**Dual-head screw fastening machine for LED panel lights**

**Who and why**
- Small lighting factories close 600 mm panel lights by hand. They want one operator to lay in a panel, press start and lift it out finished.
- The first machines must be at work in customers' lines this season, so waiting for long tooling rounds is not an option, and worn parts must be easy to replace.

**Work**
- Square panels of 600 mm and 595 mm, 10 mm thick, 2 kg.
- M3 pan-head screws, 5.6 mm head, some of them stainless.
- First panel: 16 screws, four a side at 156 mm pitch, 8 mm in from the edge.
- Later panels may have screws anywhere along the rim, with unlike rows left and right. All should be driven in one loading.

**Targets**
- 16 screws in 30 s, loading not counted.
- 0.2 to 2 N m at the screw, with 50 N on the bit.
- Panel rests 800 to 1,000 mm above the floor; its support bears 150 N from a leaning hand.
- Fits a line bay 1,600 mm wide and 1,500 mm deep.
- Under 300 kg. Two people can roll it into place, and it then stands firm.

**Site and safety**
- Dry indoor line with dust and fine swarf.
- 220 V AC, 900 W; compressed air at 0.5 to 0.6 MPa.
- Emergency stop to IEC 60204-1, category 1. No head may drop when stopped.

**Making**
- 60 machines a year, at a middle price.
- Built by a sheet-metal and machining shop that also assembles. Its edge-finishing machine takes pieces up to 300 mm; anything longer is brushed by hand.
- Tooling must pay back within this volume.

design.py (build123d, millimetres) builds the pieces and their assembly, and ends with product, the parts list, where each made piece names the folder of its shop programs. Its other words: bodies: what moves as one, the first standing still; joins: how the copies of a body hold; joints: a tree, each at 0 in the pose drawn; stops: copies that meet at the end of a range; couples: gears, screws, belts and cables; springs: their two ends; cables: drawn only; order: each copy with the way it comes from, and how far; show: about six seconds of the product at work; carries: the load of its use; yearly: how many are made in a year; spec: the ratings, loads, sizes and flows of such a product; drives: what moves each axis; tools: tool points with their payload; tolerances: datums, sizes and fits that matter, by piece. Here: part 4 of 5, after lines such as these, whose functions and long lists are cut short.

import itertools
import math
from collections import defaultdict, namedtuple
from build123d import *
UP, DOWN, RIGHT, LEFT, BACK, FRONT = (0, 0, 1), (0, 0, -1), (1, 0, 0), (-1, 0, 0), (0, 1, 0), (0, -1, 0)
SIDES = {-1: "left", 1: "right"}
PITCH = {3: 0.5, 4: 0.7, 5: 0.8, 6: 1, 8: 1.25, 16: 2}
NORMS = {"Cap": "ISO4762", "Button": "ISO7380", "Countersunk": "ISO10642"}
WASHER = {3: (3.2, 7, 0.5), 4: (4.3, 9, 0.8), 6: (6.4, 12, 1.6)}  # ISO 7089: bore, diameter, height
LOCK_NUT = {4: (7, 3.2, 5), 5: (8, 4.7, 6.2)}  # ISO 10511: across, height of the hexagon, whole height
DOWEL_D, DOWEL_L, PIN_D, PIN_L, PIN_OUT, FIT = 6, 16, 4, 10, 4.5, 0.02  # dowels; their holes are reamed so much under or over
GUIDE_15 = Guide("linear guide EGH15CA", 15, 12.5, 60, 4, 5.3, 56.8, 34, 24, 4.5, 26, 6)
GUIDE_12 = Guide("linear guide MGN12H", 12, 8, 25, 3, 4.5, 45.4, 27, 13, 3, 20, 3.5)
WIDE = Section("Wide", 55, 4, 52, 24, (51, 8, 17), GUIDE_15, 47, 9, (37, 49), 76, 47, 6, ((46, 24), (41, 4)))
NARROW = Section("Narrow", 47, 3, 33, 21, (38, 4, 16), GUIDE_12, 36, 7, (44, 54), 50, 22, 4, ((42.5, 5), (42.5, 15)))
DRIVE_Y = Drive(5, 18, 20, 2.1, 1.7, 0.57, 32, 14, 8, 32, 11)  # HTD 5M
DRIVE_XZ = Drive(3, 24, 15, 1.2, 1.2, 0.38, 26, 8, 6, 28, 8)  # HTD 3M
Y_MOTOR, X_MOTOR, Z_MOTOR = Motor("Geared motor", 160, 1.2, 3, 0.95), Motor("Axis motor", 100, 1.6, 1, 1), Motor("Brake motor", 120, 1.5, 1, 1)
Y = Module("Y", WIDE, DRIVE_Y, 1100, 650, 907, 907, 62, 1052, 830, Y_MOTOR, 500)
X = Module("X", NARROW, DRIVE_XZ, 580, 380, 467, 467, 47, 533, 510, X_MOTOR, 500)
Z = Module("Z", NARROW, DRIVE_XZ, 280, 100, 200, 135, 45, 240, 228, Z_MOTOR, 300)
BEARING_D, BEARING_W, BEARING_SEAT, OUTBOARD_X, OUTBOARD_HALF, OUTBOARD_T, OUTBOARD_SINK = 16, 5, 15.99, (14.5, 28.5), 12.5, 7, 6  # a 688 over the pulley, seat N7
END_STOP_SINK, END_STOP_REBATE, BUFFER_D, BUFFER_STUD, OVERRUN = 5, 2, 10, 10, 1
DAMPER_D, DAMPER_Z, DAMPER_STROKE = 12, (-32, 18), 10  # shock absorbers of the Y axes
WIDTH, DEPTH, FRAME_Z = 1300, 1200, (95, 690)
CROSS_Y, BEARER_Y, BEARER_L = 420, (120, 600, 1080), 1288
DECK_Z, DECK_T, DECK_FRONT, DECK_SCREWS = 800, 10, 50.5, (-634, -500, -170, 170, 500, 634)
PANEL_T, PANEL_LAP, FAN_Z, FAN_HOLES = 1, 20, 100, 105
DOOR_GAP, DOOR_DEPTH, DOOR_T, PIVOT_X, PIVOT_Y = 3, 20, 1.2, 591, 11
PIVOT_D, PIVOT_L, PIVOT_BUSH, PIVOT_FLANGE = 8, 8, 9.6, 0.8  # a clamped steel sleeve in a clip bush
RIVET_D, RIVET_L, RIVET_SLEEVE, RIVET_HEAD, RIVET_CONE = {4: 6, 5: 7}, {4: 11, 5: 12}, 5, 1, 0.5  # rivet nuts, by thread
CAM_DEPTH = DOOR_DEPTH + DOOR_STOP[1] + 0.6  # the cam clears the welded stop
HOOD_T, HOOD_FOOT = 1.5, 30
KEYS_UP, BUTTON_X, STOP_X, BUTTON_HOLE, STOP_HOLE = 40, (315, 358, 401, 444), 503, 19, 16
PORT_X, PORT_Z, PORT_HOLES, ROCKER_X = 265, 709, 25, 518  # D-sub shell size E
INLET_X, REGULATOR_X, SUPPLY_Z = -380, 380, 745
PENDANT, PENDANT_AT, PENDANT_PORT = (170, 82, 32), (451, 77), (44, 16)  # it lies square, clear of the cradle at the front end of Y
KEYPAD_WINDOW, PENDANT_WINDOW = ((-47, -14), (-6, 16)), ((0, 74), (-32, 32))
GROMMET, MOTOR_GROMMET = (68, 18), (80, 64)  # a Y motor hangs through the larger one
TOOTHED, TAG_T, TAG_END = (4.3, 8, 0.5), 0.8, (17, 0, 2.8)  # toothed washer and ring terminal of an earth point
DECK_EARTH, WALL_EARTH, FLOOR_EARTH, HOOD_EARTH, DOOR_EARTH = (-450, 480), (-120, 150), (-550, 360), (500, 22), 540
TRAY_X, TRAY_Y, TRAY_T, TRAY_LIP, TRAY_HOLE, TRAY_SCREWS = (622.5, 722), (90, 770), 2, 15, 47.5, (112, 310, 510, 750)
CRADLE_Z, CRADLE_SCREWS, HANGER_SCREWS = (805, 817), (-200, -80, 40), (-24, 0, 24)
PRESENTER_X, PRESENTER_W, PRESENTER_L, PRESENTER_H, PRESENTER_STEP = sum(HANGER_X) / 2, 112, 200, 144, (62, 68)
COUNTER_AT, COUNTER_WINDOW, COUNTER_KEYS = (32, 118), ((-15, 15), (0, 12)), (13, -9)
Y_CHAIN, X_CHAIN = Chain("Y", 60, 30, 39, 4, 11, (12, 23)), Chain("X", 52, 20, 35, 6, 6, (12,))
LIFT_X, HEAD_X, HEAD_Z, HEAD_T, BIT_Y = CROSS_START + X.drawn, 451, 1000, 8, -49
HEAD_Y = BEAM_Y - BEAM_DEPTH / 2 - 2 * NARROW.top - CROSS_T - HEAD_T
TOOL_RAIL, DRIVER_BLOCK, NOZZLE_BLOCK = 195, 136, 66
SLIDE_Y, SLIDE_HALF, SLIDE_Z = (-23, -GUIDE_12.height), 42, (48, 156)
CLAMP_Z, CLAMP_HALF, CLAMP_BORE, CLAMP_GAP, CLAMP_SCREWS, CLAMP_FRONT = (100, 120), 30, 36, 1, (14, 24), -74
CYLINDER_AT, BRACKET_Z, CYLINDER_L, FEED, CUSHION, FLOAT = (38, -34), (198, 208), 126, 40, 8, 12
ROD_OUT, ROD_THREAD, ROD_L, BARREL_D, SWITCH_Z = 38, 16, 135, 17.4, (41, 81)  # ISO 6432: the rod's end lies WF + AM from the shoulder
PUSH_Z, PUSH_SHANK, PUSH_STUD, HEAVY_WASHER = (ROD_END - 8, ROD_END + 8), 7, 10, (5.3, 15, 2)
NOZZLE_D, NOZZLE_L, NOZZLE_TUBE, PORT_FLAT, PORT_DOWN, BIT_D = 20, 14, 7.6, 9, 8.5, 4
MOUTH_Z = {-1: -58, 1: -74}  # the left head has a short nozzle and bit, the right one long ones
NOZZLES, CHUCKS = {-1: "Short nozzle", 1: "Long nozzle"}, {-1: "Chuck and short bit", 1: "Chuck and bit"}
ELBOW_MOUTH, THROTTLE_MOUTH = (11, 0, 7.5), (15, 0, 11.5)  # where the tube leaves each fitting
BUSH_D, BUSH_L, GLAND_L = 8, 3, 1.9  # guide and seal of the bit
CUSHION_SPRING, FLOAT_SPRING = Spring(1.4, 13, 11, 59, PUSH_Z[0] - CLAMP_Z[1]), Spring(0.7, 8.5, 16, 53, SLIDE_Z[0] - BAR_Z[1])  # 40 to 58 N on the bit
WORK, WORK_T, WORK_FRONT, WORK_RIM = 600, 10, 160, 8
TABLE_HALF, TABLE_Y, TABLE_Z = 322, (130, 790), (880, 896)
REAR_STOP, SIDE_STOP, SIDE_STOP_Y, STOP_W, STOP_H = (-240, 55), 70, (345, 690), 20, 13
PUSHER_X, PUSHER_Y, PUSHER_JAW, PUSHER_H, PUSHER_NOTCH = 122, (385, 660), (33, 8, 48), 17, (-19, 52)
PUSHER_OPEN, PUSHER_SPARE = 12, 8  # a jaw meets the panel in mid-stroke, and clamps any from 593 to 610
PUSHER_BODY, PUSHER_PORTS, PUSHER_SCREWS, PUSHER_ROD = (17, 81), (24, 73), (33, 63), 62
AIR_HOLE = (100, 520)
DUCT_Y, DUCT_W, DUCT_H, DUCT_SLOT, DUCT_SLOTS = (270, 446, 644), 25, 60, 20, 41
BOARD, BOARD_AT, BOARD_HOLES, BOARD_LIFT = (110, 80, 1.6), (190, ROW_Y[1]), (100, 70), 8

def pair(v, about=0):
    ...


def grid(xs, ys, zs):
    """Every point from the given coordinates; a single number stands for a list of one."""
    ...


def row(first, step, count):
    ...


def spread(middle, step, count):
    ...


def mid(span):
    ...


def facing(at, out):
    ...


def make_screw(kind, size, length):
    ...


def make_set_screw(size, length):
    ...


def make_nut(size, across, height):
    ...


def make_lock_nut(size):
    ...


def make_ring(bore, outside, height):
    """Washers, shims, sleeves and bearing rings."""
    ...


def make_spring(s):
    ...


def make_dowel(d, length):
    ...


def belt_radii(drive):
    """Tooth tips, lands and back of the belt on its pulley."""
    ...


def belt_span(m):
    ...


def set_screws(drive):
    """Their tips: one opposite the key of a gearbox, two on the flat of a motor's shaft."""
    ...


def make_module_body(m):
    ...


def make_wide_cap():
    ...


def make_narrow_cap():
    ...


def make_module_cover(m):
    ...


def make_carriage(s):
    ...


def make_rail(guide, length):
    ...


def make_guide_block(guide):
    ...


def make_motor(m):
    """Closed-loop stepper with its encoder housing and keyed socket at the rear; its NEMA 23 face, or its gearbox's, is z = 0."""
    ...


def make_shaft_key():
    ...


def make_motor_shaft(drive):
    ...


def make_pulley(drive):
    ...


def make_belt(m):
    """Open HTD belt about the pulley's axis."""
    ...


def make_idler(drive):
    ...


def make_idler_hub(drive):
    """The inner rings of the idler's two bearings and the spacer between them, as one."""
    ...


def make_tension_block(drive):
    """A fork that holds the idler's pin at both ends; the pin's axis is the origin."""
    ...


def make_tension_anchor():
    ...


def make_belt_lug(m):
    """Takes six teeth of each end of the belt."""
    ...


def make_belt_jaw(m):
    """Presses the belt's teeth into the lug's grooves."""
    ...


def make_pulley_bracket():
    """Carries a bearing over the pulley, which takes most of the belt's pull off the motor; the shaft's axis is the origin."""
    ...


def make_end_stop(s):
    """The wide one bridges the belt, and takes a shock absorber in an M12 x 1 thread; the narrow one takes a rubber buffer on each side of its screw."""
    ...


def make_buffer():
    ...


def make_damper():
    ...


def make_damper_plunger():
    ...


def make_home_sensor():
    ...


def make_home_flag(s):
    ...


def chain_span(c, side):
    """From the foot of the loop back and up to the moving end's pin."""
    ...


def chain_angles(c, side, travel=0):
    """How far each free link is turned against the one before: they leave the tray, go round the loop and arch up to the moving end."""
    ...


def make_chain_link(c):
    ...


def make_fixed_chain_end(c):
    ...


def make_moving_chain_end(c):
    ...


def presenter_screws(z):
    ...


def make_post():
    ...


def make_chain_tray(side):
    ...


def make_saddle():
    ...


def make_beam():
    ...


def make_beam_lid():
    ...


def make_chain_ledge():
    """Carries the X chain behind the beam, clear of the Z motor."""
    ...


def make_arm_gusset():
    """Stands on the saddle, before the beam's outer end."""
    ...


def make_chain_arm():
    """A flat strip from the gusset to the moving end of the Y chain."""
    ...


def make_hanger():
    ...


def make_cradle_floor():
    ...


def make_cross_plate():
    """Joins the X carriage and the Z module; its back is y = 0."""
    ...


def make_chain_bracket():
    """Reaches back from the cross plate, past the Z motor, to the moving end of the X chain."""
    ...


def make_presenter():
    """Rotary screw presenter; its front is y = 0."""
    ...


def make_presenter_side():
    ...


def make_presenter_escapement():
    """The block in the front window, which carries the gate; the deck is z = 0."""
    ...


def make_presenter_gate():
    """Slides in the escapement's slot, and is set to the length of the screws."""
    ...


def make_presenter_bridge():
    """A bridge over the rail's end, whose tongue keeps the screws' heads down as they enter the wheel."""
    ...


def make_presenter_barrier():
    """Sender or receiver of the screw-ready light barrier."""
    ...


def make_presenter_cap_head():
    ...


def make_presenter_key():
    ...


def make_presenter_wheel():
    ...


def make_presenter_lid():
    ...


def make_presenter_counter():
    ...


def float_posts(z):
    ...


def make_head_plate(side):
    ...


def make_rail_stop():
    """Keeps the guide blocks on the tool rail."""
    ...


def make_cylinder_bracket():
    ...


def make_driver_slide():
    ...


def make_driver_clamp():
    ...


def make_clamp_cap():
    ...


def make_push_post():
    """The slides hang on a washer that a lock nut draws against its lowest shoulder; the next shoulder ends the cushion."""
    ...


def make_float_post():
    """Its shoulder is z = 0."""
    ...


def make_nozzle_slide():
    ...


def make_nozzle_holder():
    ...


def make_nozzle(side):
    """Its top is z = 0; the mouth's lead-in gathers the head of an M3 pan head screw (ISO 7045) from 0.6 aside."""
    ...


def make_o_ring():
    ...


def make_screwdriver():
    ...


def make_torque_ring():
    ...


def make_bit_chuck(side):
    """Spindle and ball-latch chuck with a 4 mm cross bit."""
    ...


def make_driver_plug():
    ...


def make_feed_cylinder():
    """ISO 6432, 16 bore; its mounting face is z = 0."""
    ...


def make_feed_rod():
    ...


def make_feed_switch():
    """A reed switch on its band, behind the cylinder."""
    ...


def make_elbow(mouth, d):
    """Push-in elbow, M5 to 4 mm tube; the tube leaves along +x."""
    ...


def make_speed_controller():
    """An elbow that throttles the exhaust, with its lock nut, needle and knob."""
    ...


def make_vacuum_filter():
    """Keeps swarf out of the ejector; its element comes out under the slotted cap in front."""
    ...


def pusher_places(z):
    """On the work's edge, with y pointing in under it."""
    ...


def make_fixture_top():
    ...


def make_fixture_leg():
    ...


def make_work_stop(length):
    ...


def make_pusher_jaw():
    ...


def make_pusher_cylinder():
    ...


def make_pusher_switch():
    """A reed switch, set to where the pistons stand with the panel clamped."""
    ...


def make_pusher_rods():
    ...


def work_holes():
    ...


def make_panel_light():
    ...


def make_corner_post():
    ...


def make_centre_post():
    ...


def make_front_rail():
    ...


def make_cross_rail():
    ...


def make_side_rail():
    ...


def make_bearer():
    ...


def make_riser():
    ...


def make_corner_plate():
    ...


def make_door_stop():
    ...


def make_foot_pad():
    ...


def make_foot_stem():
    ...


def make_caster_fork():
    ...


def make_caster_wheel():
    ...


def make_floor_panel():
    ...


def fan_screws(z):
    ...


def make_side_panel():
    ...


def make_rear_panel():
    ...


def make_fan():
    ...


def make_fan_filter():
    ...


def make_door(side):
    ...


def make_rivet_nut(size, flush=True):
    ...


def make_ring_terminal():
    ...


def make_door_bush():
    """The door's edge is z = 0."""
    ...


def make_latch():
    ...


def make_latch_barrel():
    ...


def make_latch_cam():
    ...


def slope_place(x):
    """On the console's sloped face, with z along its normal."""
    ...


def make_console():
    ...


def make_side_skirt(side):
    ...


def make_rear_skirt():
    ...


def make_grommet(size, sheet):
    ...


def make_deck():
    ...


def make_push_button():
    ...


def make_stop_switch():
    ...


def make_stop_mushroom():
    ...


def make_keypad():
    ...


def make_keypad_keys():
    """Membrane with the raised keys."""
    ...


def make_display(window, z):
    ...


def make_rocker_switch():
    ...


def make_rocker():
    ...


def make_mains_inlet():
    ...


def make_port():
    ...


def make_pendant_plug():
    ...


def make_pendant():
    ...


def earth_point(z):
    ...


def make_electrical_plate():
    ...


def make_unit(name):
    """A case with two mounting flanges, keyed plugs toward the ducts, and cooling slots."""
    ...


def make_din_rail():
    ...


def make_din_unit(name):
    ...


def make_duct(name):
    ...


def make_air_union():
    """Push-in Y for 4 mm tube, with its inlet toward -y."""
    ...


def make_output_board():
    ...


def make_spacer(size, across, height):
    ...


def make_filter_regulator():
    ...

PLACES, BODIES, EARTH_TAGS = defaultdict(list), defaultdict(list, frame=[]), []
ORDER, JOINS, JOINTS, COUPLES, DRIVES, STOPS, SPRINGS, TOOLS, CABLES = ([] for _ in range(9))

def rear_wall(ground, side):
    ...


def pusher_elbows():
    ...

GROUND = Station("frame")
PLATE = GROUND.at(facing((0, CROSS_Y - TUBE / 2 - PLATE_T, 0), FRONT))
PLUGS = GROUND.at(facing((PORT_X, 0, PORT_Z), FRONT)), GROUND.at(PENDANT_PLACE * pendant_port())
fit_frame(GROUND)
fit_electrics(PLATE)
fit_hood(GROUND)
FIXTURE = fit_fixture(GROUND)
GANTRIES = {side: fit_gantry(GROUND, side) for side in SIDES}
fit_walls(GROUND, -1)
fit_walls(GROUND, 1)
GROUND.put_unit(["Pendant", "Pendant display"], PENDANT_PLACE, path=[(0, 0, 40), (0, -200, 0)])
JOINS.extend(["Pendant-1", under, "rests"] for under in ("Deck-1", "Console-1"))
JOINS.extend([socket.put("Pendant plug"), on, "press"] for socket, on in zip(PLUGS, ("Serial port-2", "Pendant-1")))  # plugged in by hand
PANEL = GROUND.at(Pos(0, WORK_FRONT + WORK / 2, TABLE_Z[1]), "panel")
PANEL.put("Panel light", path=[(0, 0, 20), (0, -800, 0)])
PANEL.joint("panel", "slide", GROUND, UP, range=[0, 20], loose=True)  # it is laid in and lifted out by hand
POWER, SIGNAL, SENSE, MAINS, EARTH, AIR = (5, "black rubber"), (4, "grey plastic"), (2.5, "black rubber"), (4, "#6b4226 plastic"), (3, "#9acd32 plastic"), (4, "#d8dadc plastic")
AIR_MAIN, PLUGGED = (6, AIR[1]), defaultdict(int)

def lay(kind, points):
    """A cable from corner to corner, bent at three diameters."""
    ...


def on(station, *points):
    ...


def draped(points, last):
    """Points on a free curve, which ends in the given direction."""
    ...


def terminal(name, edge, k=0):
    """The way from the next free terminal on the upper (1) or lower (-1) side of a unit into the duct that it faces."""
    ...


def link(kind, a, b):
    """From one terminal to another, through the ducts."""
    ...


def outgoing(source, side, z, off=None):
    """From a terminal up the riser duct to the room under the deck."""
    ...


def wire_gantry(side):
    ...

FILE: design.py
def wire_cabinet():
    loft, terminals = FRAME_Z[1] + 22, ("Terminal block", 1)

    def to_panel(kind, source, place, depth, x=0):
        end = on(GROUND.at(place), (x, 0, -depth - 32), (x, 0, -depth))
        (px, py, _), side = end[0][1], 1 if place.position.X >= 0 else -1
        lay(kind, outgoing(source, side, loft) + on(GROUND, (px, py + math.copysign(60, CROSS_Y - py), loft)) + end)

    inlet, rocker = facing((INLET_X, DEPTH, SUPPLY_Z), BACK), facing((ROCKER_X, 0, PORT_Z), FRONT)
    to_panel(MAINS, ("Breaker", 1), inlet, 26, -5)
    to_panel(EARTH, terminals, inlet, 26, 5)
    to_panel(MAINS, ("Breaker", -1), rocker, 26, -5)
    to_panel(MAINS, ("Mains filter", 1), rocker, 26, 5)
    for x in [x for v in BUTTON_X for x in pair(v)]:
        to_panel(SENSE, ("Safety relay", -1) if abs(x) == BUTTON_X[-1] else ("Motion controller", 1), slope_place(x), 32)
    for side in SIDES:
        to_panel(SIGNAL, ("Safety relay", 1), slope_place(side * STOP_X), 32)
        to_panel(SIGNAL, ("Motion controller", 1), facing((side * PORT_X, 0, PORT_Z), FRONT), 14)
        fan = rear_wall(GROUND, side).at(Pos(0, FAN_Z, 0))
        lay(SENSE, outgoing(("Logic fuses", 1), side, loft) + on(fan, (58, loft - mid(FRAME_Z) - FAN_Z, -70), (58, 40, -70), (58, 40, -25)))
    to_panel(SIGNAL, ("Motion controller", 1), slope_place(0), 22)
    to_panel(AIR_MAIN, ("Dump valve", 1), facing((REGULATOR_X, DEPTH, SUPPLY_Z), BACK), 16)

    lay(EARTH, on(PLATE, *terminal("Terminal block", -1), (earth_point(0)[0], DUCT_Y[0], 12), earth_point(12)))
    lay(EARTH, outgoing(terminals, -1, loft) + on(GROUND, *grid(*DECK_EARTH, (loft, DECK_Z - DECK_T - 16))))
    for tag in EARTH_TAGS:
        x, y, z = tag.point(0, 0, 0)
        level, slack = loft if z > mid(FRAME_Z) else DUCT_Y[0] - 28, []
        if tag.body != "frame":
            slack = on(GROUND, (x, y + 110, loft), (x, y + 110, z - 150)) + on(tag, (30, 0, 150))
        elif z < FRAME_Z[1]:
            slack = on(GROUND, (*tag.point(60, 0, 60)[:2], level)) + on(tag, (60, 0, 60))
        lay(EARTH, outgoing(terminals, math.copysign(1, x), level) + slack + on(tag, (30, 0, 0), (0, 0, 0)))
    link(MAINS, ("Mains filter", -1), ("Terminal block", -1))
    for supply in ("Logic supply", "Drive supply"):
        link(MAINS, ("Terminal block", -1), (supply, 1))
    for kind, source in ((MAINS, ("Terminal block", -1)), (POWER, ("Drive supply", 1))):
        link(kind, source, ("Contactor", -1, 0))
        link(kind, ("Contactor", 1, 0), ("Contactor", 1, 1))
    link(POWER, ("Contactor", -1, 1), ("Drive fuses", -1))
    link(POWER, ("Drive fuses", -1), ("Braking clamp", 1))
    link(POWER, ("Logic supply", 1), ("Logic fuses", -1))
    for unit in (("Safety relay", 1), ("Motion controller", -1)):
        link(SIGNAL, ("Logic fuses", 1), unit)
    for unit in (("Output board", -1), ("Dump valve", 1)):
        link(SIGNAL, ("Safety relay", -1), unit)
    for unit in (("Safety relay", 1), ("Output board", 1), ("Dump valve", 1)):
        link(SENSE, ("Motion controller", -1), unit)
    link(SIGNAL, ("Output board", -1), ("Valve manifold", 1))
    link(AIR_MAIN, ("Dump valve", 1), ("Valve manifold", 1))
    drives = [("Stepper drive", -1, k) for k in range(6)]
    for drive in drives:
        link(POWER, ("Drive fuses", 1), drive)
        link(SENSE, ("Motion controller", -1), drive)
    for chain in (drives[2::-1], drives[3:]):  # the quick-stop lead, looped from drive to drive
        for a, b in itertools.pairwise([("Safety relay", 1), *chain]):
            link(SENSE, a, b)
    for k in range(2):
        link(SENSE, ("Safety relay", 1), ("Contactor", 1, k))
        link(MAINS, ("Contactor", -1, 1), ("Screwdriver supply", -1, k))
        link(SENSE, ("Motion controller", -1), ("Screwdriver supply", 1, k))
        link(SENSE, ("Motion controller", -1), ("Vacuum ejector", 1, k))
        link(AIR, ("Valve manifold", 1), ("Vacuum ejector", 1, k))

    pushers = [GROUND.at(place) for place in pusher_places(TABLE_Z[0])]
    ports = [(pusher.at(elbow), 2 * (k // 2) + end) for k, pusher in enumerate(pushers) for end, elbow in enumerate(pusher_elbows())]
    for x, (elbow, union) in zip(spread(AIR_HOLE[0], 7, len(ports)), ports):
        ex, ey, _ = elbow.point(*THROTTLE_MOUTH)
        bight = (ex - 62, ey + 30, DECK_Z + (8 if ex > 0 else 22)) if ex < WORK / 3 else (ex - 36, mid((ey, AIR_HOLE[1])), DECK_Z + 8)
        rise = on(GROUND, (x, AIR_HOLE[1], loft), (x, AIR_HOLE[1], DECK_Z + 8))
        crest = (mid((x, bight[0])) if ex > 0 else x - 40, mid((AIR_HOLE[1], bight[1])), DECK_Z + 52)
        loop = on(GROUND, crest, bight) + on(elbow, THROTTLE_MOUTH)
        lay(AIR, outgoing(("Air union", 1, union), 1, loft) + rise[:1] + draped([(*rise[1], UP), *loop], UP))
    for k, (x, pusher) in enumerate(zip(spread(AIR_HOLE[0], 14, len(pushers)), pushers)):
        link(AIR, ("Valve manifold", 1), ("Air union", -1, k))
        under = TABLE_Z[0] - PUSHER_H - 2
        rise = on(GROUND, *grid(x, AIR_HOLE[1] + 5, (loft, under)), (x, mid((AIR_HOLE[1], pusher.point(0, 0, 0)[1])), under))
        lay(SENSE, outgoing(("Motion controller", 1), 1, loft) + rise + on(pusher, *grid(0, (PUSHER_BODY[1] + 20, mid(PUSHER_BODY) + 11), -PUSHER_H - 2)))

    panel = PANEL.at(Pos(0, WORK / 2 - 40, WORK_T))
    lay(SENSE, draped(on(panel, (-34, 0, 0), (-30, 0, 15), (-14, 0, 23), (2, 0, 19), (22, 0, 1)), (0.7, 0, -0.7)))  # the panel's own lead

    console, pendant = PLUGS
    hang = on(GROUND, (263, -56, 670), (267, -40, 520), (281, -26, 300), (312, -24, 205), (392, -24, 152), (462, -24, 118), (506, -24, 154), (528, -28, 330), (531, -38, 620), (526, -42, 750), (514, -32, 800))
    start = (*on(console, (0, 0, 40))[0], console.way(UP))
    lay((5, "#e6dcc8 plastic"), draped([start, *hang, *on(pendant, (0, 0, 40))], pendant.way(DOWN)))
    lay((14, "#e6dcc8 plastic"), on(GROUND, (263, -56, 684), (263, -55, 658)))  # its moulded ferrite


wire_gantry(-1)
wire_gantry(1)
wire_cabinet()




def chain_pose(c, side, travel):
    """For every two pitches of travel one link leaves the bend below and one enters it above."""
    turned_by = zip(chain_angles(c, side), chain_angles(c, side, travel))
    return {f"{SIDES[side]} {c.name} link {k}": round(now - drawn, 3) for k, (drawn, now) in enumerate(turned_by, 1)}


def working_cycle():
    chains = {f"{hand} {c.name}": (c, side) for side, hand in SIDES.items() for c in (Y_CHAIN, X_CHAIN)}
    show, pose = [], defaultdict(float)

    def both(**values):
        return {f"{hand} {joint}": v for hand in SIDES.values() for joint, v in values.items()}

    def mouths(z):
        """The Z axes that bring both nozzles to a height with the feeds out."""
        return {f"{hand} Z": z + FEED - HEAD_Z - MOUTH_Z[side] for side, hand in SIDES.items()}

    def move(seconds, target):
        start, marks = dict(pose), {1}
        for name in chains.keys() & target.keys():
            a, b, (c, side) = start.get(name, 0), target[name], chains[name]
            first = 0 if c is Y_CHAIN else c.upper * c.pitch - chain_span(c, side)[0]
            marks |= {round((v - a) / (b - a), 6) for v in row(first, -c.pitch * (1 if c is Y_CHAIN else 2), 2 * c.upper) if min(a, b) < v < max(a, b)}
        for before, share in itertools.pairwise([0, *sorted(marks)]):
            values = {name: round(start.get(name, 0) + share * (v - start.get(name, 0)), 3) for name, v in target.items()}
            for name in chains.keys() & target.keys():
                values |= {joint: v for joint, v in chain_pose(*chains[name], values[name]).items() if v != pose[joint]}
            pose.update(values)
            show.append({"move": values, "seconds": round(seconds * (share - before), 3), "steady": len(marks) > 1})

    pushers = [f"pusher {k}" for k in range(1, 5)]
    pick, touch = CRADLE_Z[1] + PRESENTER_STEP[1] + 5, TABLE_Z[1] + WORK_T + 0.2
    bit_y, hole = HEAD_Y + BIT_Y, work_holes()[1]
    seated, pressed = 5.4, CUSHION / 2  # the bit bottoms in the screw's recess, then the cushion gives it 49 N
    move(0.3, dict.fromkeys(pushers, PUSHER_OPEN))
    move(0.4, dict.fromkeys(pushers, 0) | both(X=PRESENTER_X - HEAD_X))
    for turns, ahead in ((4, 0), (8, hole[1] - work_holes()[0][1])):
        y = WORK_FRONT + WORK / 2 + hole[1] - bit_y
        if ahead:
            move(0.6, both(X=PRESENTER_X - HEAD_X) | {"left Y": y - ahead, "right Y": y + ahead})
        move(0.3, mouths(pick) | both(feed=FEED, spindle=360 * (turns - 3)))
        move(0.3, mouths(touch + 10) | both(feed=0))
        move(0.5 if ahead else 1.1, both(X=abs(hole[0]) - HEAD_X) | {"left Y": y - ahead, "right Y": y + ahead})
        move(0.3, mouths(touch) | both(feed=FEED))
        move(0.1, mouths(touch - seated) | both(float=seated))
        move(0.4, mouths(touch - seated - pressed) | both(cushion=pressed, spindle=360 * turns))
        move(0.1, mouths(touch) | both(float=0, cushion=0))
        move(0.3, mouths(touch + 10) | both(feed=0))
    move(1.3, both(X=0, Y=0))
    move(0.2, both(Z=0))
    return show


def copies(piece, shape):
    return [place * shape for place in PLACES[piece]]


if __name__ == "__main__":
    assembly = Compound(children=[
        *copies("Corner post", make_corner_post()),  # Corner post
        *copies("Front rail", make_front_rail()),  # Front rail
        *copies("Cross rail", make_cross_rail()),  # Cross rail
        *copies("Side rail", make_side_rail()),  # Side rail
        *copies("Centre post", make_centre_post()),  # Centre post
        *copies("Riser", make_riser()),  # Riser
        *copies("Bearer", make_bearer()),  # Bearer
        *copies("Door stop", make_door_stop()),  # Door stop
        *copies("Corner plate", make_corner_plate()),  # Corner plate
        *copies("Weld nut", make_nut(16, 24, 13)),  # Weld nut
        *copies("Ring terminal", make_ring_terminal()),  # Ring terminal
        *copies("Lock nut M4", make_lock_nut(4)),  # Lock nut M4
        *copies("Flush rivet nut M4", make_rivet_nut(4)),  # Flush rivet nut M4
        *copies("Floor panel", make_floor_panel()),  # Floor panel
        *copies("Caster fork", make_caster_fork()),  # Caster fork
        *copies("Caster wheel", make_caster_wheel()),  # Caster wheel
        *copies("Foot pad", make_foot_pad()),  # Foot pad
        *copies("Foot stem", make_foot_stem()),  # Foot stem
        *copies("Foot nut", make_nut(16, 24, 14.8)),  # Foot nut
        *copies("Electrical plate", make_electrical_plate()),  # Electrical plate
        *copies("Stepper drive", make_unit("Stepper drive")),  # Stepper drive
        *copies("Motion controller", make_unit("Motion controller")),  # Motion controller
        *copies("Mains filter", make_unit("Mains filter")),  # Mains filter
        *copies("Screwdriver supply", make_unit("Screwdriver supply")),  # Screwdriver supply
        *copies("Drive supply", make_unit("Drive supply")),  # Drive supply
        *copies("Braking clamp", make_unit("Braking clamp")),  # Braking clamp
        *copies("Logic supply", make_unit("Logic supply")),  # Logic supply
        *copies("Dump valve", make_unit("Dump valve")),  # Dump valve
        *copies("Valve manifold", make_unit("Valve manifold")),  # Valve manifold
        *copies("Vacuum ejector", make_unit("Vacuum ejector")),  # Vacuum ejector
        *copies("DIN rail", make_din_rail()),  # DIN rail
        *copies("Breaker", make_din_unit("Breaker")),  # Breaker
        *copies("Safety relay", make_din_unit("Safety relay")),  # Safety relay
        *copies("Contactor", make_din_unit("Contactor")),  # Contactor
        *copies("Terminal block", make_din_unit("Terminal block")),  # Terminal block
        *copies("Drive fuses", make_din_unit("Drive fuses")),  # Drive fuses
        *copies("Logic fuses", make_din_unit("Logic fuses")),  # Logic fuses
        *copies("Air union", make_air_union()),  # Air union
        *copies("Board spacer", make_spacer(3, 5.5, BOARD_LIFT)),  # Board spacer
        *copies("Output board", make_output_board()),  # Output board
        *copies("Toothed washer M4", make_ring(*TOOTHED)),  # Toothed washer M4
        *copies("Earth stud", make_spacer(4, 8, 16)),  # Earth stud
        *copies("Cable duct", make_duct("Cable duct")),  # Cable duct
        *copies("Riser duct", make_duct("Riser duct")),  # Riser duct
        *copies("Console", make_console()),  # Console
        *copies("Rear skirt", make_rear_skirt()),  # Rear skirt
        *copies("Left skirt", make_side_skirt(-1)),  # Left skirt
        *copies("Right skirt", make_side_skirt(1)),  # Right skirt
        *copies("Push button", make_push_button()),  # Push button
        *copies("Panel nut M19", make_nut(BUTTON_HOLE, 22, 3)),  # Panel nut M19
        *copies("Stop switch", make_stop_switch()),  # Stop switch
        *copies("Stop mushroom", make_stop_mushroom()),  # Stop mushroom
        *copies("Panel nut M16", make_nut(STOP_HOLE, 19, 3)),  # Panel nut M16
        *copies("Keypad", make_keypad()),  # Keypad
        *copies("Keypad keys", make_keypad_keys()),  # Keypad keys
        *copies("Keypad display", make_display(KEYPAD_WINDOW, 3)),  # Keypad display
        *copies("Power switch", make_rocker_switch()),  # Power switch
        *copies("Power rocker", make_rocker()),  # Power rocker
        *copies("Mains inlet", make_mains_inlet()),  # Mains inlet
        *copies("Serial port", make_port()),  # Serial port
        *copies("Filter regulator", make_filter_regulator()),  # Filter regulator
        *copies("Flush rivet nut M5", make_rivet_nut(5)),  # Flush rivet nut M5
        *copies("Deck", make_deck()),  # Deck
        *copies("Deck grommet", make_grommet(GROMMET, DECK_T)),  # Deck grommet
        *copies("Motor grommet", make_grommet(MOTOR_GROMMET, DECK_T)),  # Motor grommet
        *copies("Fixture top", make_fixture_top()),  # Fixture top
        *copies("Pusher cylinder", make_pusher_cylinder()),  # Pusher cylinder
        *copies("Pusher rods", make_pusher_rods()),  # Pusher rods
        *copies("Pusher switch", make_pusher_switch()),  # Pusher switch
        *copies("Speed controller", make_speed_controller()),  # Speed controller
        *copies("Air elbow", make_elbow(ELBOW_MOUTH, 8)),  # Air elbow
        *copies("Vacuum filter", make_vacuum_filter()),  # Vacuum filter
        *copies("Pusher jaw", make_pusher_jaw()),  # Pusher jaw
        *copies("Fixture leg", make_fixture_leg()),  # Fixture leg
        *copies("Washer M6", make_ring(*WASHER[6])),  # Washer M6
        *copies("Rear stop", make_work_stop(REAR_STOP[1] - REAR_STOP[0])),  # Rear stop
        *copies("Side stop", make_work_stop(SIDE_STOP)),  # Side stop
        *copies("Y body", make_module_body(Y)),  # Y body
        *copies("Geared motor", make_motor(Y)),  # Geared motor
        *copies("Geared motor shaft", make_motor_shaft(DRIVE_Y)),  # Geared motor shaft
        *copies("Shaft key", make_shaft_key()),  # Shaft key
        *copies("Y pulley", make_pulley(DRIVE_Y)),  # Y pulley
        *copies("Y idler", make_idler(DRIVE_Y)),  # Y idler
        *copies("Y idler hub", make_idler_hub(DRIVE_Y)),  # Y idler hub
        *copies("Y idler pin", make_dowel(DRIVE_Y.pin, DRIVE_Y.pin_l)),  # Y idler pin
        *copies("Y tension block", make_tension_block(DRIVE_Y)),  # Y tension block
        *copies("Washer M4", make_ring(*WASHER[4])),  # Washer M4
        *copies("Tension anchor", make_tension_anchor()),  # Tension anchor
        *copies("Y belt", make_belt(Y)),  # Y belt
        *copies("Y belt lug", make_belt_lug(Y)),  # Y belt lug
        *copies("Y belt jaw", make_belt_jaw(Y)),  # Y belt jaw
        *copies("Y rail", make_rail(Y.section.guide, Y.rail)),  # Y rail
        *copies("Guide block 15", make_guide_block(GUIDE_15)),  # Guide block 15
        *copies("Wide carriage", make_carriage(WIDE)),  # Wide carriage
        *copies("Wide home flag", make_home_flag(WIDE)),  # Wide home flag
        *copies("Wide end stop", make_end_stop(WIDE)),  # Wide end stop
        *copies("Wide buffer", make_damper()),  # Wide buffer
        *copies("Wide buffer plunger", make_damper_plunger()),  # Wide buffer plunger
        *copies("Buffer nut", make_nut(DAMPER_D, 18, 6)),  # Buffer nut
        *copies("Cable sleeve", make_ring(3.5, 5.5, WIDE.seat)),  # Cable sleeve
        *copies("Home sensor", make_home_sensor()),  # Home sensor
        *copies("Wide end cap", make_wide_cap()),  # Wide end cap
        *copies("Y cover", make_module_cover(Y)),  # Y cover
        *copies("Post", make_post()),  # Post
        *copies("Left chain tray", make_chain_tray(-1)),  # Left chain tray
        *copies("Tray grommet", make_grommet(GROMMET, TRAY_T)),  # Tray grommet
        *copies("Dowel", make_dowel(DOWEL_D, DOWEL_L)),  # Dowel
        *copies("Beam", make_beam()),  # Beam
        *copies("Saddle", make_saddle()),  # Saddle
        *copies("Beam lid", make_beam_lid()),  # Beam lid
        *copies("Chain ledge", make_chain_ledge()),  # Chain ledge
        *copies("Hanger", make_hanger()),  # Hanger
        *copies("Cradle floor", make_cradle_floor()),  # Cradle floor
        *copies("Presenter", make_presenter()),  # Presenter
        *copies("Presenter wheel", make_presenter_wheel()),  # Presenter wheel
        *copies("Presenter lid", make_presenter_lid()),  # Presenter lid
        *copies("Presenter counter", make_presenter_counter()),  # Presenter counter
        *copies("Presenter side", make_presenter_side()),  # Presenter side
        *copies("Presenter escapement", make_presenter_escapement()),  # Presenter escapement
        *copies("Presenter gate", make_presenter_gate()),  # Presenter gate
        *copies("Presenter bridge", make_presenter_bridge()),  # Presenter bridge
        *copies("Presenter barrier", make_presenter_barrier()),  # Presenter barrier
        *copies("Presenter cap head", make_presenter_cap_head()),  # Presenter cap head
        *copies("Presenter key", make_presenter_key()),  # Presenter key
        *copies("Presenter display", make_display(COUNTER_WINDOW, 1.5)),  # Presenter display
        *copies("Arm gusset", make_arm_gusset()),  # Arm gusset
        *copies("Chain arm", make_chain_arm()),  # Chain arm
        *copies("X body", make_module_body(X)),  # X body
        *copies("Small dowel", make_dowel(PIN_D, PIN_L)),  # Small dowel
        *copies("Axis motor", make_motor(X)),  # Axis motor
        *copies("Axis motor shaft", make_motor_shaft(DRIVE_XZ)),  # Axis motor shaft
        *copies("X pulley", make_pulley(DRIVE_XZ)),  # X pulley
        *copies("Pulley bracket", make_pulley_bracket()),  # Pulley bracket
        *copies("Outer ring 688", make_ring(10.66, BEARING_D, BEARING_W)),  # Outer ring 688
        *copies("Inner ring 688", make_ring(DRIVE_XZ.shaft, 10.6, BEARING_W)),  # Inner ring 688
        *copies("X idler", make_idler(DRIVE_XZ)),  # X idler
        *copies("X idler hub", make_idler_hub(DRIVE_XZ)),  # X idler hub
        *copies("X idler pin", make_dowel(DRIVE_XZ.pin, DRIVE_XZ.pin_l)),  # X idler pin
        *copies("X tension block", make_tension_block(DRIVE_XZ)),  # X tension block
        *copies("X belt", make_belt(X)),  # X belt
        *copies("X belt lug", make_belt_lug(X)),  # X belt lug
        *copies("X belt jaw", make_belt_jaw(X)),  # X belt jaw
        *copies("X rail", make_rail(X.section.guide, X.rail)),  # X rail
        *copies("Guide block 12", make_guide_block(GUIDE_12)),  # Guide block 12
        *copies("Narrow carriage", make_carriage(NARROW)),  # Narrow carriage
        *copies("Narrow home flag", make_home_flag(NARROW)),  # Narrow home flag
        *copies("Narrow end stop", make_end_stop(NARROW)),  # Narrow end stop
        *copies("Narrow buffer", make_buffer()),  # Narrow buffer
        *copies("Narrow end cap", make_narrow_cap()),  # Narrow end cap
        *copies("X cover", make_module_cover(X)),  # X cover
        *copies("Cross plate", make_cross_plate()),  # Cross plate
        *copies("Chain bracket", make_chain_bracket()),  # Chain bracket
        *copies("Z body", make_module_body(Z)),  # Z body
        *copies("Brake motor", make_motor(Z)),  # Brake motor
        *copies("Brake motor shaft", make_motor_shaft(DRIVE_XZ)),  # Brake motor shaft
        *copies("Z pulley", make_pulley(DRIVE_XZ)),  # Z pulley
        *copies("Z idler", make_idler(DRIVE_XZ)),  # Z idler
        *copies("Z idler hub", make_idler_hub(DRIVE_XZ)),  # Z idler hub
        *copies("Z idler pin", make_dowel(DRIVE_XZ.pin, DRIVE_XZ.pin_l)),  # Z idler pin
        *copies("Z tension block", make_tension_block(DRIVE_XZ)),  # Z tension block
        *copies("Z belt", make_belt(Z)),  # Z belt
        *copies("Z belt lug", make_belt_lug(Z)),  # Z belt lug
        *copies("Z belt jaw", make_belt_jaw(Z)),  # Z belt jaw
        *copies("Z rail", make_rail(Z.section.guide, Z.rail)),  # Z rail
        *copies("Z cover", make_module_cover(Z)),  # Z cover
        *copies("Left head plate", make_head_plate(-1)),  # Left head plate
        *copies("Rail stop", make_rail_stop()),  # Rail stop
        *copies("Cylinder bracket", make_cylinder_bracket()),  # Cylinder bracket
        *copies("Tool rail", make_rail(GUIDE_12, TOOL_RAIL)),  # Tool rail
        *copies("Nozzle slide", make_nozzle_slide()),  # Nozzle slide
        *copies("Nozzle holder", make_nozzle_holder()),  # Nozzle holder
        *copies("Nozzle seal", make_o_ring()),  # Nozzle seal
        *copies("Short nozzle", make_nozzle(-1)),  # Short nozzle
        *copies("Long nozzle", make_nozzle(1)),  # Long nozzle
        *copies("Nozzle bush", make_ring(BIT_D + 0.04, BUSH_D, BUSH_L)),  # Nozzle bush
        *copies("Washer M3", make_ring(*WASHER[3])),  # Washer M3
        *copies("Feed cylinder", make_feed_cylinder()),  # Feed cylinder
        *copies("Feed rod", make_feed_rod()),  # Feed rod
        *copies("Feed switch", make_feed_switch()),  # Feed switch
        *copies("Rod nut", make_nut(6, 10, 3)),  # Rod nut
        *copies("Cylinder nut", make_nut(16, 22, 6)),  # Cylinder nut
        *copies("Driver slide", make_driver_slide()),  # Driver slide
        *copies("Driver clamp", make_driver_clamp()),  # Driver clamp
        *copies("Cushion spring", make_spring(CUSHION_SPRING)),  # Cushion spring
        *copies("Push post", make_push_post()),  # Push post
        *copies("Heavy washer M5", make_ring(*HEAVY_WASHER)),  # Heavy washer M5
        *copies("Lock nut M5", make_lock_nut(5)),  # Lock nut M5
        *copies("Float spring", make_spring(FLOAT_SPRING)),  # Float spring
        *copies("Float post", make_float_post()),  # Float post
        *copies("Screwdriver", make_screwdriver()),  # Screwdriver
        *copies("Torque ring", make_torque_ring()),  # Torque ring
        *copies("Screwdriver plug", make_driver_plug()),  # Screwdriver plug
        *copies("Chuck and short bit", make_bit_chuck(-1)),  # Chuck and short bit
        *copies("Chuck and bit", make_bit_chuck(1)),  # Chuck and bit
        *copies("Clamp cap", make_clamp_cap()),  # Clamp cap
        *copies("Y chain fixed end", make_fixed_chain_end(Y_CHAIN)),  # Y chain fixed end
        *copies("Y chain moving end", make_moving_chain_end(Y_CHAIN)),  # Y chain moving end
        *copies("Y chain link", make_chain_link(Y_CHAIN)),  # Y chain link
        *copies("X chain fixed end", make_fixed_chain_end(X_CHAIN)),  # X chain fixed end
        *copies("X chain moving end", make_moving_chain_end(X_CHAIN)),  # X chain moving end
        *copies("X chain link", make_chain_link(X_CHAIN)),  # X chain link
        *copies("Right chain tray", make_chain_tray(1)),  # Right chain tray
        *copies("Right head plate", make_head_plate(1)),  # Right head plate
        *copies("Rivet nut M5", make_rivet_nut(5, flush=False)),  # Rivet nut M5
        *copies("Left door", make_door(-1)),  # Left door
        *copies("Door bush", make_door_bush()),  # Door bush
        *copies("Latch", make_latch()),  # Latch
        *copies("Latch barrel", make_latch_barrel()),  # Latch barrel
        *copies("Latch cam", make_latch_cam()),  # Latch cam
        *copies("Door washer", make_ring(PIVOT_D + 0.2, 14, DOOR_GAP - RIVET_HEAD - PIVOT_FLANGE)),  # Door washer
        *copies("Door pivot", make_ring(5.3, PIVOT_D, PIVOT_L)),  # Door pivot
        *copies("Side panel", make_side_panel()),  # Side panel
        *copies("Rear panel", make_rear_panel()),  # Rear panel
        *copies("Fan", make_fan()),  # Fan
        *copies("Fan filter", make_fan_filter()),  # Fan filter
        *copies("Right door", make_door(1)),  # Right door
        *copies("Pendant", make_pendant()),  # Pendant
        *copies("Pendant display", make_display(PENDANT_WINDOW, PENDANT[2])),  # Pendant display
        *copies("Pendant plug", make_pendant_plug()),  # Pendant plug
        *copies("Panel light", make_panel_light()),  # Panel light
        *copies("Button screw M3x6", make_screw("Button", 3, 6)),  # Button screw M3x6
        *copies("Button screw M3x8", make_screw("Button", 3, 8)),  # Button screw M3x8
        *copies("Button screw M4x6", make_screw("Button", 4, 6)),  # Button screw M4x6
        *copies("Button screw M4x8", make_screw("Button", 4, 8)),  # Button screw M4x8
        *copies("Button screw M4x10", make_screw("Button", 4, 10)),  # Button screw M4x10
        *copies("Button screw M4x12", make_screw("Button", 4, 12)),  # Button screw M4x12
        *copies("Button screw M4x16", make_screw("Button", 4, 16)),  # Button screw M4x16
        *copies("Button screw M4x25", make_screw("Button", 4, 25)),  # Button screw M4x25
        *copies("Cap screw M3x6", make_screw("Cap", 3, 6)),  # Cap screw M3x6
        *copies("Cap screw M3x8", make_screw("Cap", 3, 8)),  # Cap screw M3x8
        *copies("Cap screw M3x10", make_screw("Cap", 3, 10)),  # Cap screw M3x10
        *copies("Cap screw M3x12", make_screw("Cap", 3, 12)),  # Cap screw M3x12
        *copies("Cap screw M3x14", make_screw("Cap", 3, 14)),  # Cap screw M3x14
        *copies("Cap screw M3x16", make_screw("Cap", 3, 16)),  # Cap screw M3x16
        *copies("Cap screw M3x25", make_screw("Cap", 3, 25)),  # Cap screw M3x25
        *copies("Cap screw M3x30", make_screw("Cap", 3, 30)),  # Cap screw M3x30
        *copies("Cap screw M4x10", make_screw("Cap", 4, 10)),  # Cap screw M4x10
        *copies("Cap screw M4x12", make_screw("Cap", 4, 12)),  # Cap screw M4x12
        *copies("Cap screw M4x16", make_screw("Cap", 4, 16)),  # Cap screw M4x16
        *copies("Cap screw M4x20", make_screw("Cap", 4, 20)),  # Cap screw M4x20
        *copies("Cap screw M4x25", make_screw("Cap", 4, 25)),  # Cap screw M4x25
        *copies("Cap screw M4x30", make_screw("Cap", 4, 30)),  # Cap screw M4x30
        *copies("Cap screw M4x35", make_screw("Cap", 4, 35)),  # Cap screw M4x35
        *copies("Cap screw M5x10", make_screw("Cap", 5, 10)),  # Cap screw M5x10
        *copies("Cap screw M5x16", make_screw("Cap", 5, 16)),  # Cap screw M5x16
        *copies("Cap screw M5x20", make_screw("Cap", 5, 20)),  # Cap screw M5x20
        *copies("Cap screw M6x12", make_screw("Cap", 6, 12)),  # Cap screw M6x12
        *copies("Cap screw M6x20", make_screw("Cap", 6, 20)),  # Cap screw M6x20
        *copies("Cap screw M6x25", make_screw("Cap", 6, 25)),  # Cap screw M6x25
        *copies("Cap screw M6x100", make_screw("Cap", 6, 100)),  # Cap screw M6x100
        *copies("Countersunk screw M3x8", make_screw("Countersunk", 3, 8)),  # Countersunk screw M3x8
        *copies("Countersunk screw M3x10", make_screw("Countersunk", 3, 10)),  # Countersunk screw M3x10
        *copies("Countersunk screw M3x16", make_screw("Countersunk", 3, 16)),  # Countersunk screw M3x16
        *copies("Countersunk screw M4x8", make_screw("Countersunk", 4, 8)),  # Countersunk screw M4x8
        *copies("Countersunk screw M4x10", make_screw("Countersunk", 4, 10)),  # Countersunk screw M4x10
        *copies("Countersunk screw M4x12", make_screw("Countersunk", 4, 12)),  # Countersunk screw M4x12
        *copies("Countersunk screw M4x16", make_screw("Countersunk", 4, 16)),  # Countersunk screw M4x16
        *copies("Countersunk screw M5x12", make_screw("Countersunk", 5, 12)),  # Countersunk screw M5x12
        *copies("Countersunk screw M5x20", make_screw("Countersunk", 5, 20)),  # Countersunk screw M5x20
        *copies("Countersunk screw M6x16", make_screw("Countersunk", 6, 16)),  # Countersunk screw M6x16
        *copies("Set screw M4x4", make_set_screw(4, 4)),  # Set screw M4x4
        *copies("Set screw M4x6", make_set_screw(4, 6)),  # Set screw M4x6
    ])

RED, WHITE, ORANGE, BRIGHT, BLACK = "#a3141e paint", "#e9eaec paint", "#d2640f plastic", "aluminium", "black plastic"
STEEL, SHEET, SHEET_ALLOY, PLATE_ALLOY, PROFILE_ALLOY = "mild steel S235", "steel DC01", "aluminium 5052-H32", "aluminium 6061-T6", "aluminium 6063-T6"


def made(material, finish, *names, **more):
    return {name: {"folder": name.lower().replace(" ", "_"), "material": material, "finish": finish, **more} for name in names}


def bought(what, **more):
    return {"bought": what, **more}


def threads(points, out, d, length, male=False, pitch=None):
    return [{"male": male, "d": d, "pitch": pitch or PITCH[d], "from": list(p), "to": list(Vector(p) - Vector(out) * length)} for p in points]


def rivet_thread(size):
    return threads([(0, 0, -RIVET_SLEEVE)], UP, size, RIVET_L[size] - RIVET_SLEEVE)


def each_axis(*parts):
    return [f"{m.name} {part}" for m in (Y, X, Z) for part in parts]


def screw_norm(name):
    kind, _, size = name.split()
    return bought(f"{NORMS.get(kind, 'ISO4026')} {size}", **({"finish": "stainless steel"} if kind in ("Button", "Countersunk") else {}))


AXIS_MOTOR = "closed-loop stepper motor NEMA 23, 2.2 N m, 48 V 4 A, with 1000-line encoder"
GEARED_MOTOR = f"{AXIS_MOTOR} and {Y_MOTOR.gear}:1 planetary gearbox, 14 keyed shaft for 500 N radial"
BRAKE_MOTOR = "closed-loop stepper motor NEMA 23, 1.5 N m, 48 V 3 A, with 1000-line encoder and 24 V power-off brake"
SCREWDRIVER = "brushless electric screwdriver 32 V 55 W, 0.2 to 2 N m, 1000 rpm, with planetary gear motor, clutch and bit"
PRESENTER = "rotary screw presenter for M3, 24 V 10 W"
FEED_CYLINDER = "air cylinder ISO 6432, 16 bore, 40 stroke, with axial port, end buffers and two 24 V reed switches"
PUSHER = f"twin-rod air cylinder, 10 bore, {PUSHER_OPEN + PUSHER_SPARE} stroke, with 24 V reed switch"
DAMPER = "hydraulic shock absorber M12 x 1, 10 stroke, 10 J, with return spring"
LATCH, CASTER, FOOT = "flush cabinet latch with quarter-turn cam", "swivel caster 64 x 38, 120 kg", "levelling foot M16, 80 pad"
STOP, ROCKER = "emergency stop button 16 mm, two break contacts, 24 V 3 A", "lit two-pole rocker switch 250 V 16 A"
KEYPAD, TEACH = "snap-in operator keypad with display, 24 V 2 W", "teach pendant with display, 24 V 3 W"
ORIGIN = [(0, 0, 0)]

product = {
    "name": "Dual-head screw fastening robot",
    "yearly": 60,
    "pieces": {
        **made(STEEL, RED, "Corner post", "Centre post", "Front rail", "Cross rail", "Side rail", "Bearer", "Riser", "Corner plate", "Door stop"),
        **made(SHEET, WHITE, "Left door", "Right door", "Side panel", "Rear panel", "Floor panel", "Console", "Left skirt", "Right skirt", "Rear skirt"),
        **made(SHEET, "#55585a paint", "Left chain tray", "Right chain tray"),
        **made(STEEL, "blackened steel", "Chain arm"),
        **made(SHEET, "zinc steel", "Chain ledge", "Wide home flag", "Narrow home flag", "Rail stop"),
        **made(SHEET_ALLOY, BRIGHT, "Electrical plate", "Y cover"),
        **made(SHEET_ALLOY, RED, "X cover", "Z cover"),
        **made(PROFILE_ALLOY, BRIGHT, *each_axis("body"), "Beam"),  # three sections, as X and Z share one
        **made(PLATE_ALLOY, RED, "Wide end cap", "Narrow end cap", "Hanger", "Cradle floor"),
        **made(PLATE_ALLOY, BRIGHT, "Deck", "Post", "Saddle", "Beam lid", "Cross plate", "Wide carriage", "Narrow carriage", "Tension anchor"),
        **made(PLATE_ALLOY, BRIGHT, "Y tension block", "Y belt lug", "Pulley bracket", "Wide end stop", "Narrow end stop", "Chain bracket", "Arm gusset"),

        **made(PLATE_ALLOY, BRIGHT, "X tension block", "Z tension block", folder="x_tension_block"),  # X and Z share their drive parts
        **made(PLATE_ALLOY, BRIGHT, "X belt lug", "Z belt lug", folder="x_belt_lug"),
        **made(PLATE_ALLOY, BRIGHT, "Left head plate", "Right head plate", "Cylinder bracket", "Driver clamp", "Clamp cap", "Nozzle slide", "Nozzle holder"),
        **made(PLATE_ALLOY, BRIGHT, "Driver slide", threads=threads(float_posts(SLIDE_Z[0]), DOWN, 4, 10)),
        **made(STEEL, "blackened steel", "Y belt jaw"),
        **made(STEEL, "blackened steel", "X belt jaw", "Z belt jaw", folder="x_belt_jaw"),
        **made("stainless steel 303", "stainless steel", "Push post", threads=threads([(0, 0, PUSH_Z[1])], UP, 6, 9) + threads([(0, 0, CLAMP_Z[0] - PUSH_STUD)], DOWN, 5, PUSH_STUD - 1.5, True)),
        **made("free-cutting steel 11SMnPb30", "blackened steel", "Float post", threads=threads([(0, 0, 8)], UP, 4, 6.5, True)),
        **made("stainless steel 303", "stainless steel", *NOZZLES.values()),
        **made("spring steel", "blackened steel", "Cushion spring"),
        **made("stainless steel 304", "stainless steel", "Float spring"),
        **made("phenolic laminate", ORANGE, "Fixture top", "Fixture leg", "Rear stop", "Side stop"),
        **made("acetal (POM)", BLACK, "Pusher jaw"),
        **made("FR4", "green plastic", "Output board"),
        **{name: screw_norm(name) for name in PLACES if " screw M" in name},
        "Heavy washer M5": bought("heavy washer DIN 7349, 5.3 x 15 x 2", material="steel", finish="zinc steel"),
        "Toothed washer M4": bought("toothed lock washer DIN 6797, 4.3 x 8 x 0.5", material="steel", finish="zinc steel"),
        **{f"Washer M{d}": bought(f"ISO7089 M{d}") for d in WASHER},
        "Rivet nut M5": bought("blind rivet nut M5, flat head, for a 7 hole", material="steel", finish="zinc steel", threads=rivet_thread(5)),
        **{f"Flush rivet nut M{d}": bought(f"blind rivet nut M{d}, thin countersunk head, for a {hole} hole", material="steel", finish="zinc steel", threads=rivet_thread(d)) for d, hole in RIVET_D.items()},
        "Weld nut": bought("hexagon weld nut DIN 929 M16", material=STEEL, finish=RED, threads=threads(ORIGIN, DOWN, 16, 13)),
        "Ring terminal": bought("earth ring terminal M4, 1.5 mm2", material="copper", finish="nickel"),
        **{f"Lock nut M{d}": bought(f"ISO10511 M{d}") for d in LOCK_NUT},
        "Cylinder nut": bought("mounting nut M16 x 1.5, 22 across, 6 high", material="steel", finish="zinc steel", threads=threads(ORIGIN, DOWN, 16, 6, pitch=1.5)),
        "Cable sleeve": bought("rubber grommet sleeve 3.5 x 5.5 x 24", material="rubber", finish="black rubber"),
        "Dowel": bought("ISO2338 6x16"),
        "Small dowel": bought("ISO2338 4x10"),
        **{f"{m.name} idler pin": bought(f"ISO2338 {m.drive.pin}x{m.drive.pin_l}") for m in (Y, X, Z)},
        "Shaft key": bought("parallel key DIN 6885 A, 5 x 5 x 20", material="steel"),
        "Buffer nut": bought("ISO4035 M12x1"),
        "Foot nut": bought("ISO4032 M16"),
        "Rod nut": bought("ISO4035 M6"),
        "Nozzle seal": bought("ORING 4x1.5", material="rubber NBR"),
        "Nozzle bush": bought("oiled sintered bronze bush 4 x 8 x 3", material="bronze"),
        **{f"{ring} ring 688": bought("BEARING 688") for ring in ("Inner", "Outer")},
        **{f"Panel nut M{d}": bought(f"panel nut M{d} x 1", material="brass", finish="nickel", threads=threads(ORIGIN, DOWN, d, 3, pitch=1)) for d in (BUTTON_HOLE, STOP_HOLE)},
        "Geared motor": bought(GEARED_MOTOR, finish="black paint", grams=1900),
        "Geared motor shaft": bought(GEARED_MOTOR, material="steel"),
        "Axis motor": bought(AXIS_MOTOR, finish="black paint", grams=1200),
        "Axis motor shaft": bought(AXIS_MOTOR, material="steel"),
        "Brake motor": bought(BRAKE_MOTOR, finish="black paint", grams=1300),
        "Brake motor shaft": bought(BRAKE_MOTOR, material="steel"),
        **{f"{m.name} pulley": bought(f"timing pulley HTD {m.drive.pitch}M, {m.drive.teeth} teeth, {m.drive.width} wide, {m.drive.shaft} bore", material="aluminium",
                                      threads=threads([(m.drive.shaft / 2, y, z) for _, y, z in set_screws(m.drive)], LEFT, 4, belt_radii(m.drive)[0] - m.drive.shaft / 2)) for m in (Y, X, Z)},
        **{f"{m.name} {part}": bought(f"toothed idler HTD {m.drive.pitch}M, {m.drive.teeth} teeth, {m.drive.width} wide, on two ball bearings with spacer, {m.drive.pin} bore", material=material)
           for m in (Y, X, Z) for part, material in (("idler", "aluminium"), ("idler hub", "steel"))},
        **{f"{m.name} belt": bought(f"open timing belt HTD {m.drive.pitch}M, {m.drive.width} wide, steel cords, cut to {2 * belt_span(m) + m.drive.teeth * m.drive.pitch}", material="rubber", finish="black rubber") for m in (Y, X, Z)},
        **{f"{m.name} rail": bought(m.section.guide.name, material="steel") for m in (Y, X, Z)},
        "Tool rail": bought(GUIDE_12.name, material="steel"),
        **{f"Guide block {g.rail_w}": bought(g.name, material="steel", threads=threads(grid(pair(g.holes / 2), pair(g.holes / 2), g.height), UP, g.screw, g.thread)) for g in (GUIDE_12, GUIDE_15)},
        "Narrow buffer": bought("rubber buffer 10 x 8 with M4 stud", material="rubber", finish="black rubber", threads=threads(ORIGIN, UP, 4, BUFFER_STUD, True)),
        "Wide buffer": bought(DAMPER, material="steel", finish="blackened steel", threads=threads([(0, 0, DAMPER_Z[1])], UP, DAMPER_D, DAMPER_Z[1] - DAMPER_Z[0], True, 1)),
        "Wide buffer plunger": bought(DAMPER, material="steel"),
        "Home sensor": bought("slotted optical sensor 24 V 0.4 W", finish=BLACK, grams=3),
        **{f"{c.name} chain {part}": bought(f"drag chain {c.height} x {c.width}", material="PA6", finish="#232426 plastic") for c in (Y_CHAIN, X_CHAIN) for part in ("link", "fixed end", "moving end")},
        "Screwdriver": bought(SCREWDRIVER, finish="#8fbfe8 plastic", grams=480),
        "Torque ring": bought(SCREWDRIVER, finish=BLACK, grams=50),
        "Screwdriver plug": bought(SCREWDRIVER, finish=BLACK, grams=15),
        **{chuck: bought(SCREWDRIVER, material="steel") for chuck in CHUCKS.values()},
        "Feed cylinder": bought(FEED_CYLINDER, finish="stainless steel", grams=70, threads=threads(ORIGIN, UP, 16, 18, True, 1.5) + threads([(0, 0, CYLINDER_L)], UP, 5, 5) + threads([(0, -10, 14)], FRONT, 5, 5)),
        "Feed rod": bought(FEED_CYLINDER, material="steel", threads=threads([(0, 0, -ROD_OUT)], DOWN, 6, ROD_THREAD, True)),
        "Feed switch": bought(FEED_CYLINDER, finish="stainless steel", grams=4),
        "Pusher cylinder": bought(PUSHER, material="aluminium", threads=threads([tuple(p.position) for p in pusher_elbows()], LEFT, 5, 5)),
        "Pusher rods": bought(PUSHER, material="steel", threads=threads(grid(pair(10), 0, -PUSHER_H / 2), FRONT, 3, 6.5)),
        "Pusher switch": bought(PUSHER, finish=BLACK, grams=2),
        "Speed controller": bought("meter-out flow control elbow M5 for 4 mm tube", finish=BLACK, grams=8, threads=threads(ORIGIN, UP, 5, 3.5, True)),
        "Air union": bought("push-in Y union for 4 mm tube", finish=BLACK, grams=5),
        "Vacuum filter": bought("vacuum filter with two push-in ports for 4 mm tube", finish=BLACK, grams=12),
        "Air elbow": bought("push-in elbow M5 for 4 mm tube", finish=BLACK, grams=4, threads=threads(ORIGIN, UP, 5, 3.5, True)),
        "Presenter": bought(PRESENTER, finish="#b9b7b8 paint", grams=2900, threads=threads(presenter_screws(0), DOWN, 4, 10)),
        "Presenter wheel": bought(PRESENTER, material="steel"),
        "Presenter lid": bought(PRESENTER, finish="#45484c plastic"),
        "Presenter counter": bought(PRESENTER, finish="#44597f plastic"),
        "Presenter display": bought(PRESENTER, finish="#26343c plastic"),
        "Presenter key": bought(PRESENTER, finish="white plastic"),
        "Presenter side": bought(PRESENTER, finish="#575055 plastic"),
        "Presenter escapement": bought(PRESENTER, material="steel", finish="#7d735c paint"),
        "Presenter bridge": bought(PRESENTER, material="steel", finish="#5c5650 paint"),
        "Presenter gate": bought(PRESENTER, material="steel", finish="blackened steel"),
        "Presenter cap head": bought(PRESENTER, material="steel", finish="blackened steel"),
        "Presenter barrier": bought(PRESENTER, finish="#27334a plastic"),
        "Caster fork": bought(CASTER, finish="blackened steel", grams=380),
        "Caster wheel": bought(CASTER, finish="#4a2412 plastic", grams=170),
        "Foot pad": bought(FOOT, finish="#3a3b3d plastic", grams=130),
        "Foot stem": bought(FOOT, material="steel", finish="zinc steel", threads=threads([(0, 0, 130)], UP, 16, 100, True)),
        "Door pivot": bought("steel spacer sleeve 5.3 x 8 x 8", material="steel", finish="zinc steel"),
        "Door bush": bought("slit clip bush, 8 bore, for a 9.6 hole in 1.2 sheet", material="PA6", finish=BLACK),
        "Door washer": bought("nylon spacer 8.2 x 14 x 1.2", material="PA6", finish="white plastic"),
        "Latch": bought(LATCH, finish="#8a8c8e paint", grams=90),
        "Latch barrel": bought(LATCH, finish="chrome", grams=30, threads=threads([(0, 0, -CAM_DEPTH - 2)], DOWN, 4, 10)),
        "Latch cam": bought("latch cam, 54 reach, 8 square", material="steel", finish="zinc steel"),
        "Fan": bought("fan 120 x 25, 24 V 3 W", finish=BLACK, grams=150, threads=threads(fan_screws(0), UP, 4, 25)),
        "Fan filter": bought("filter grille for a 120 fan", finish="grey plastic"),
        "Deck grommet": bought("edge grommet 68 x 18 for 10 plate", material="rubber", finish="black rubber"),
        "Motor grommet": bought("edge grommet 80 x 64 for 10 plate", material="rubber", finish="black rubber"),
        "Tray grommet": bought("edge grommet 68 x 18 for 2 sheet", material="rubber", finish="black rubber"),
        "Push button": bought("metal push button 19 mm, 24 V 2 A", finish="stainless steel", grams=18, threads=threads(ORIGIN, UP, BUTTON_HOLE, 18, True, 1)),
        "Stop switch": bought(STOP, finish="chrome", grams=14, threads=threads(ORIGIN, UP, STOP_HOLE, 14, True, 1)),
        "Stop mushroom": bought(STOP, finish="#c81e1e plastic"),
        "Keypad": bought(KEYPAD, finish="#8c7f70 plastic", grams=130),
        "Keypad keys": bought(KEYPAD, finish="#2f5673 plastic"),
        "Keypad display": bought(KEYPAD, finish="#aef2ee plastic"),
        "Power switch": bought(ROCKER, finish=BLACK),
        "Power rocker": bought(ROCKER, finish="#f04a14 plastic"),
        "Mains inlet": bought("fused mains inlet IEC 60320 C14, 250 V 10 A", finish=BLACK),
        "Serial port": bought("D-sub socket, 9 poles", finish=BLACK, grams=7, threads=threads(grid(pair(PORT_HOLES / 2), 0, -HOOD_T), UP, 3, 4)),
        "Pendant plug": bought("moulded D-sub cable plug, 9 poles", finish="#e6dcc8 plastic"),
        "Pendant": bought(TEACH, finish="#14171c plastic", grams=380),
        "Pendant display": bought(TEACH, finish="#7f9cc4 plastic"),
        "Filter regulator": bought("air filter regulator G1/4 with shut-off valve and gauge, 1 MPa", finish="grey paint", grams=260, threads=threads(grid(pair(15), 0, 0), FRONT, 4, 8)),
        "Stepper drive": bought("closed-loop stepper drive, 24 to 80 V, 7 A peak, with quick-stop input", finish="black paint", grams=280),
        "Motion controller": bought("six-axis motion controller with 40 inputs and 16 outputs, 24 V 10 W", finish="dark grey paint", grams=900),
        "Mains filter": bought("mains filter 250 V 10 A", finish="zinc steel", grams=220),
        "Screwdriver supply": bought("screwdriver power supply with start and stop signals, 220 V to 32 V 75 W", finish="black paint", grams=450),
        "Drive supply": bought("power supply 220 V to 48 V 8.3 A 400 W", finish=BRIGHT, grams=1100),
        "Braking clamp": bought("braking chopper with 50 W resistor for a 48 V rail, set to 54 V", finish=BRIGHT, grams=300),
        "Logic supply": bought("power supply 220 V to 24 V 6.5 A 150 W", finish=BRIGHT, grams=480),
        "Dump valve": bought("3/2 soft-start and dump valve G1/8 with pressure switch, 24 V 2 W", finish=BRIGHT, grams=320),
        "Valve manifold": bought("manifold with six solenoid valves, 24 V 2 W each", finish=BRIGHT, grams=900),
        "Vacuum ejector": bought("vacuum ejector with filter and 24 V vacuum switch", finish="grey plastic", grams=120),
        "Breaker": bought("two-pole circuit breaker C10, 230 V 10 A", finish="white plastic", grams=210),
        "Safety relay": bought("safety relay 24 V 4 W, two channels, monitored reset, three instant and three delayed contacts", finish="#e8c520 plastic", grams=320),
        "Contactor": bought("four-pole contactor 20 A, AC and 48 V DC, with mirror contact, 24 V coil and varistor", finish="grey plastic", grams=350),
        "Drive fuses": bought("row of six fuse terminals, with 5 A slow fuses", finish="grey plastic", grams=110),
        "Logic fuses": bought("row of six fuse terminals, with 1 A and 2 A fuses", finish="grey plastic", grams=110),
        "Terminal block": bought("row of rail terminals, 500 V 24 A, with earth terminals", finish="grey plastic", grams=160),
        "DIN rail": bought("mounting rail EN 60715 35 x 7.5", material="steel", finish="zinc steel"),
        "Cable duct": bought("slotted wiring duct 25 x 60", material="PVC", finish="grey plastic"),
        "Riser duct": bought("wiring duct 40 x 60", material="PVC", finish="grey plastic"),
        "Board spacer": bought("hexagon spacer M3 x 8, male and female", material="brass", threads=threads(ORIGIN, UP, 3, 5, True) + threads([(0, 0, BOARD_LIFT)], UP, 3, 6)),
        "Earth stud": bought("earth stud M4 with clamp", material="brass", threads=threads(ORIGIN, UP, 4, 5, True)),
        "Panel light": bought("panel frame 600 x 600, the workpiece", finish="white paint", grams=2000, prop=True),
    },
    "bodies": BODIES,
    "joins": JOINS,
    # Each beam ends at the centre line and each bit stops 71 short of it, so the head plates always pass each other, 32 apart.
    # The left X chain and screwdriver lead then reach 12 over the centre line, and pass the right head too.
    # A panel with screws in the middle 142 of its front and rear edges is laid in again a quarter turn round, which brings these to the sides.
    # The controller lowers Z no further than the work or the presenter. It moves X and Y only while the pressure switch and
    # that feed's upper switch are closed, and drives a screw only with all four pushers' switches closed.
    "joints": JOINTS,
    "stops": STOPS,
    "couples": COUPLES,
    "springs": SPRINGS,
    "drives": DRIVES,
    "tools": TOOLS,
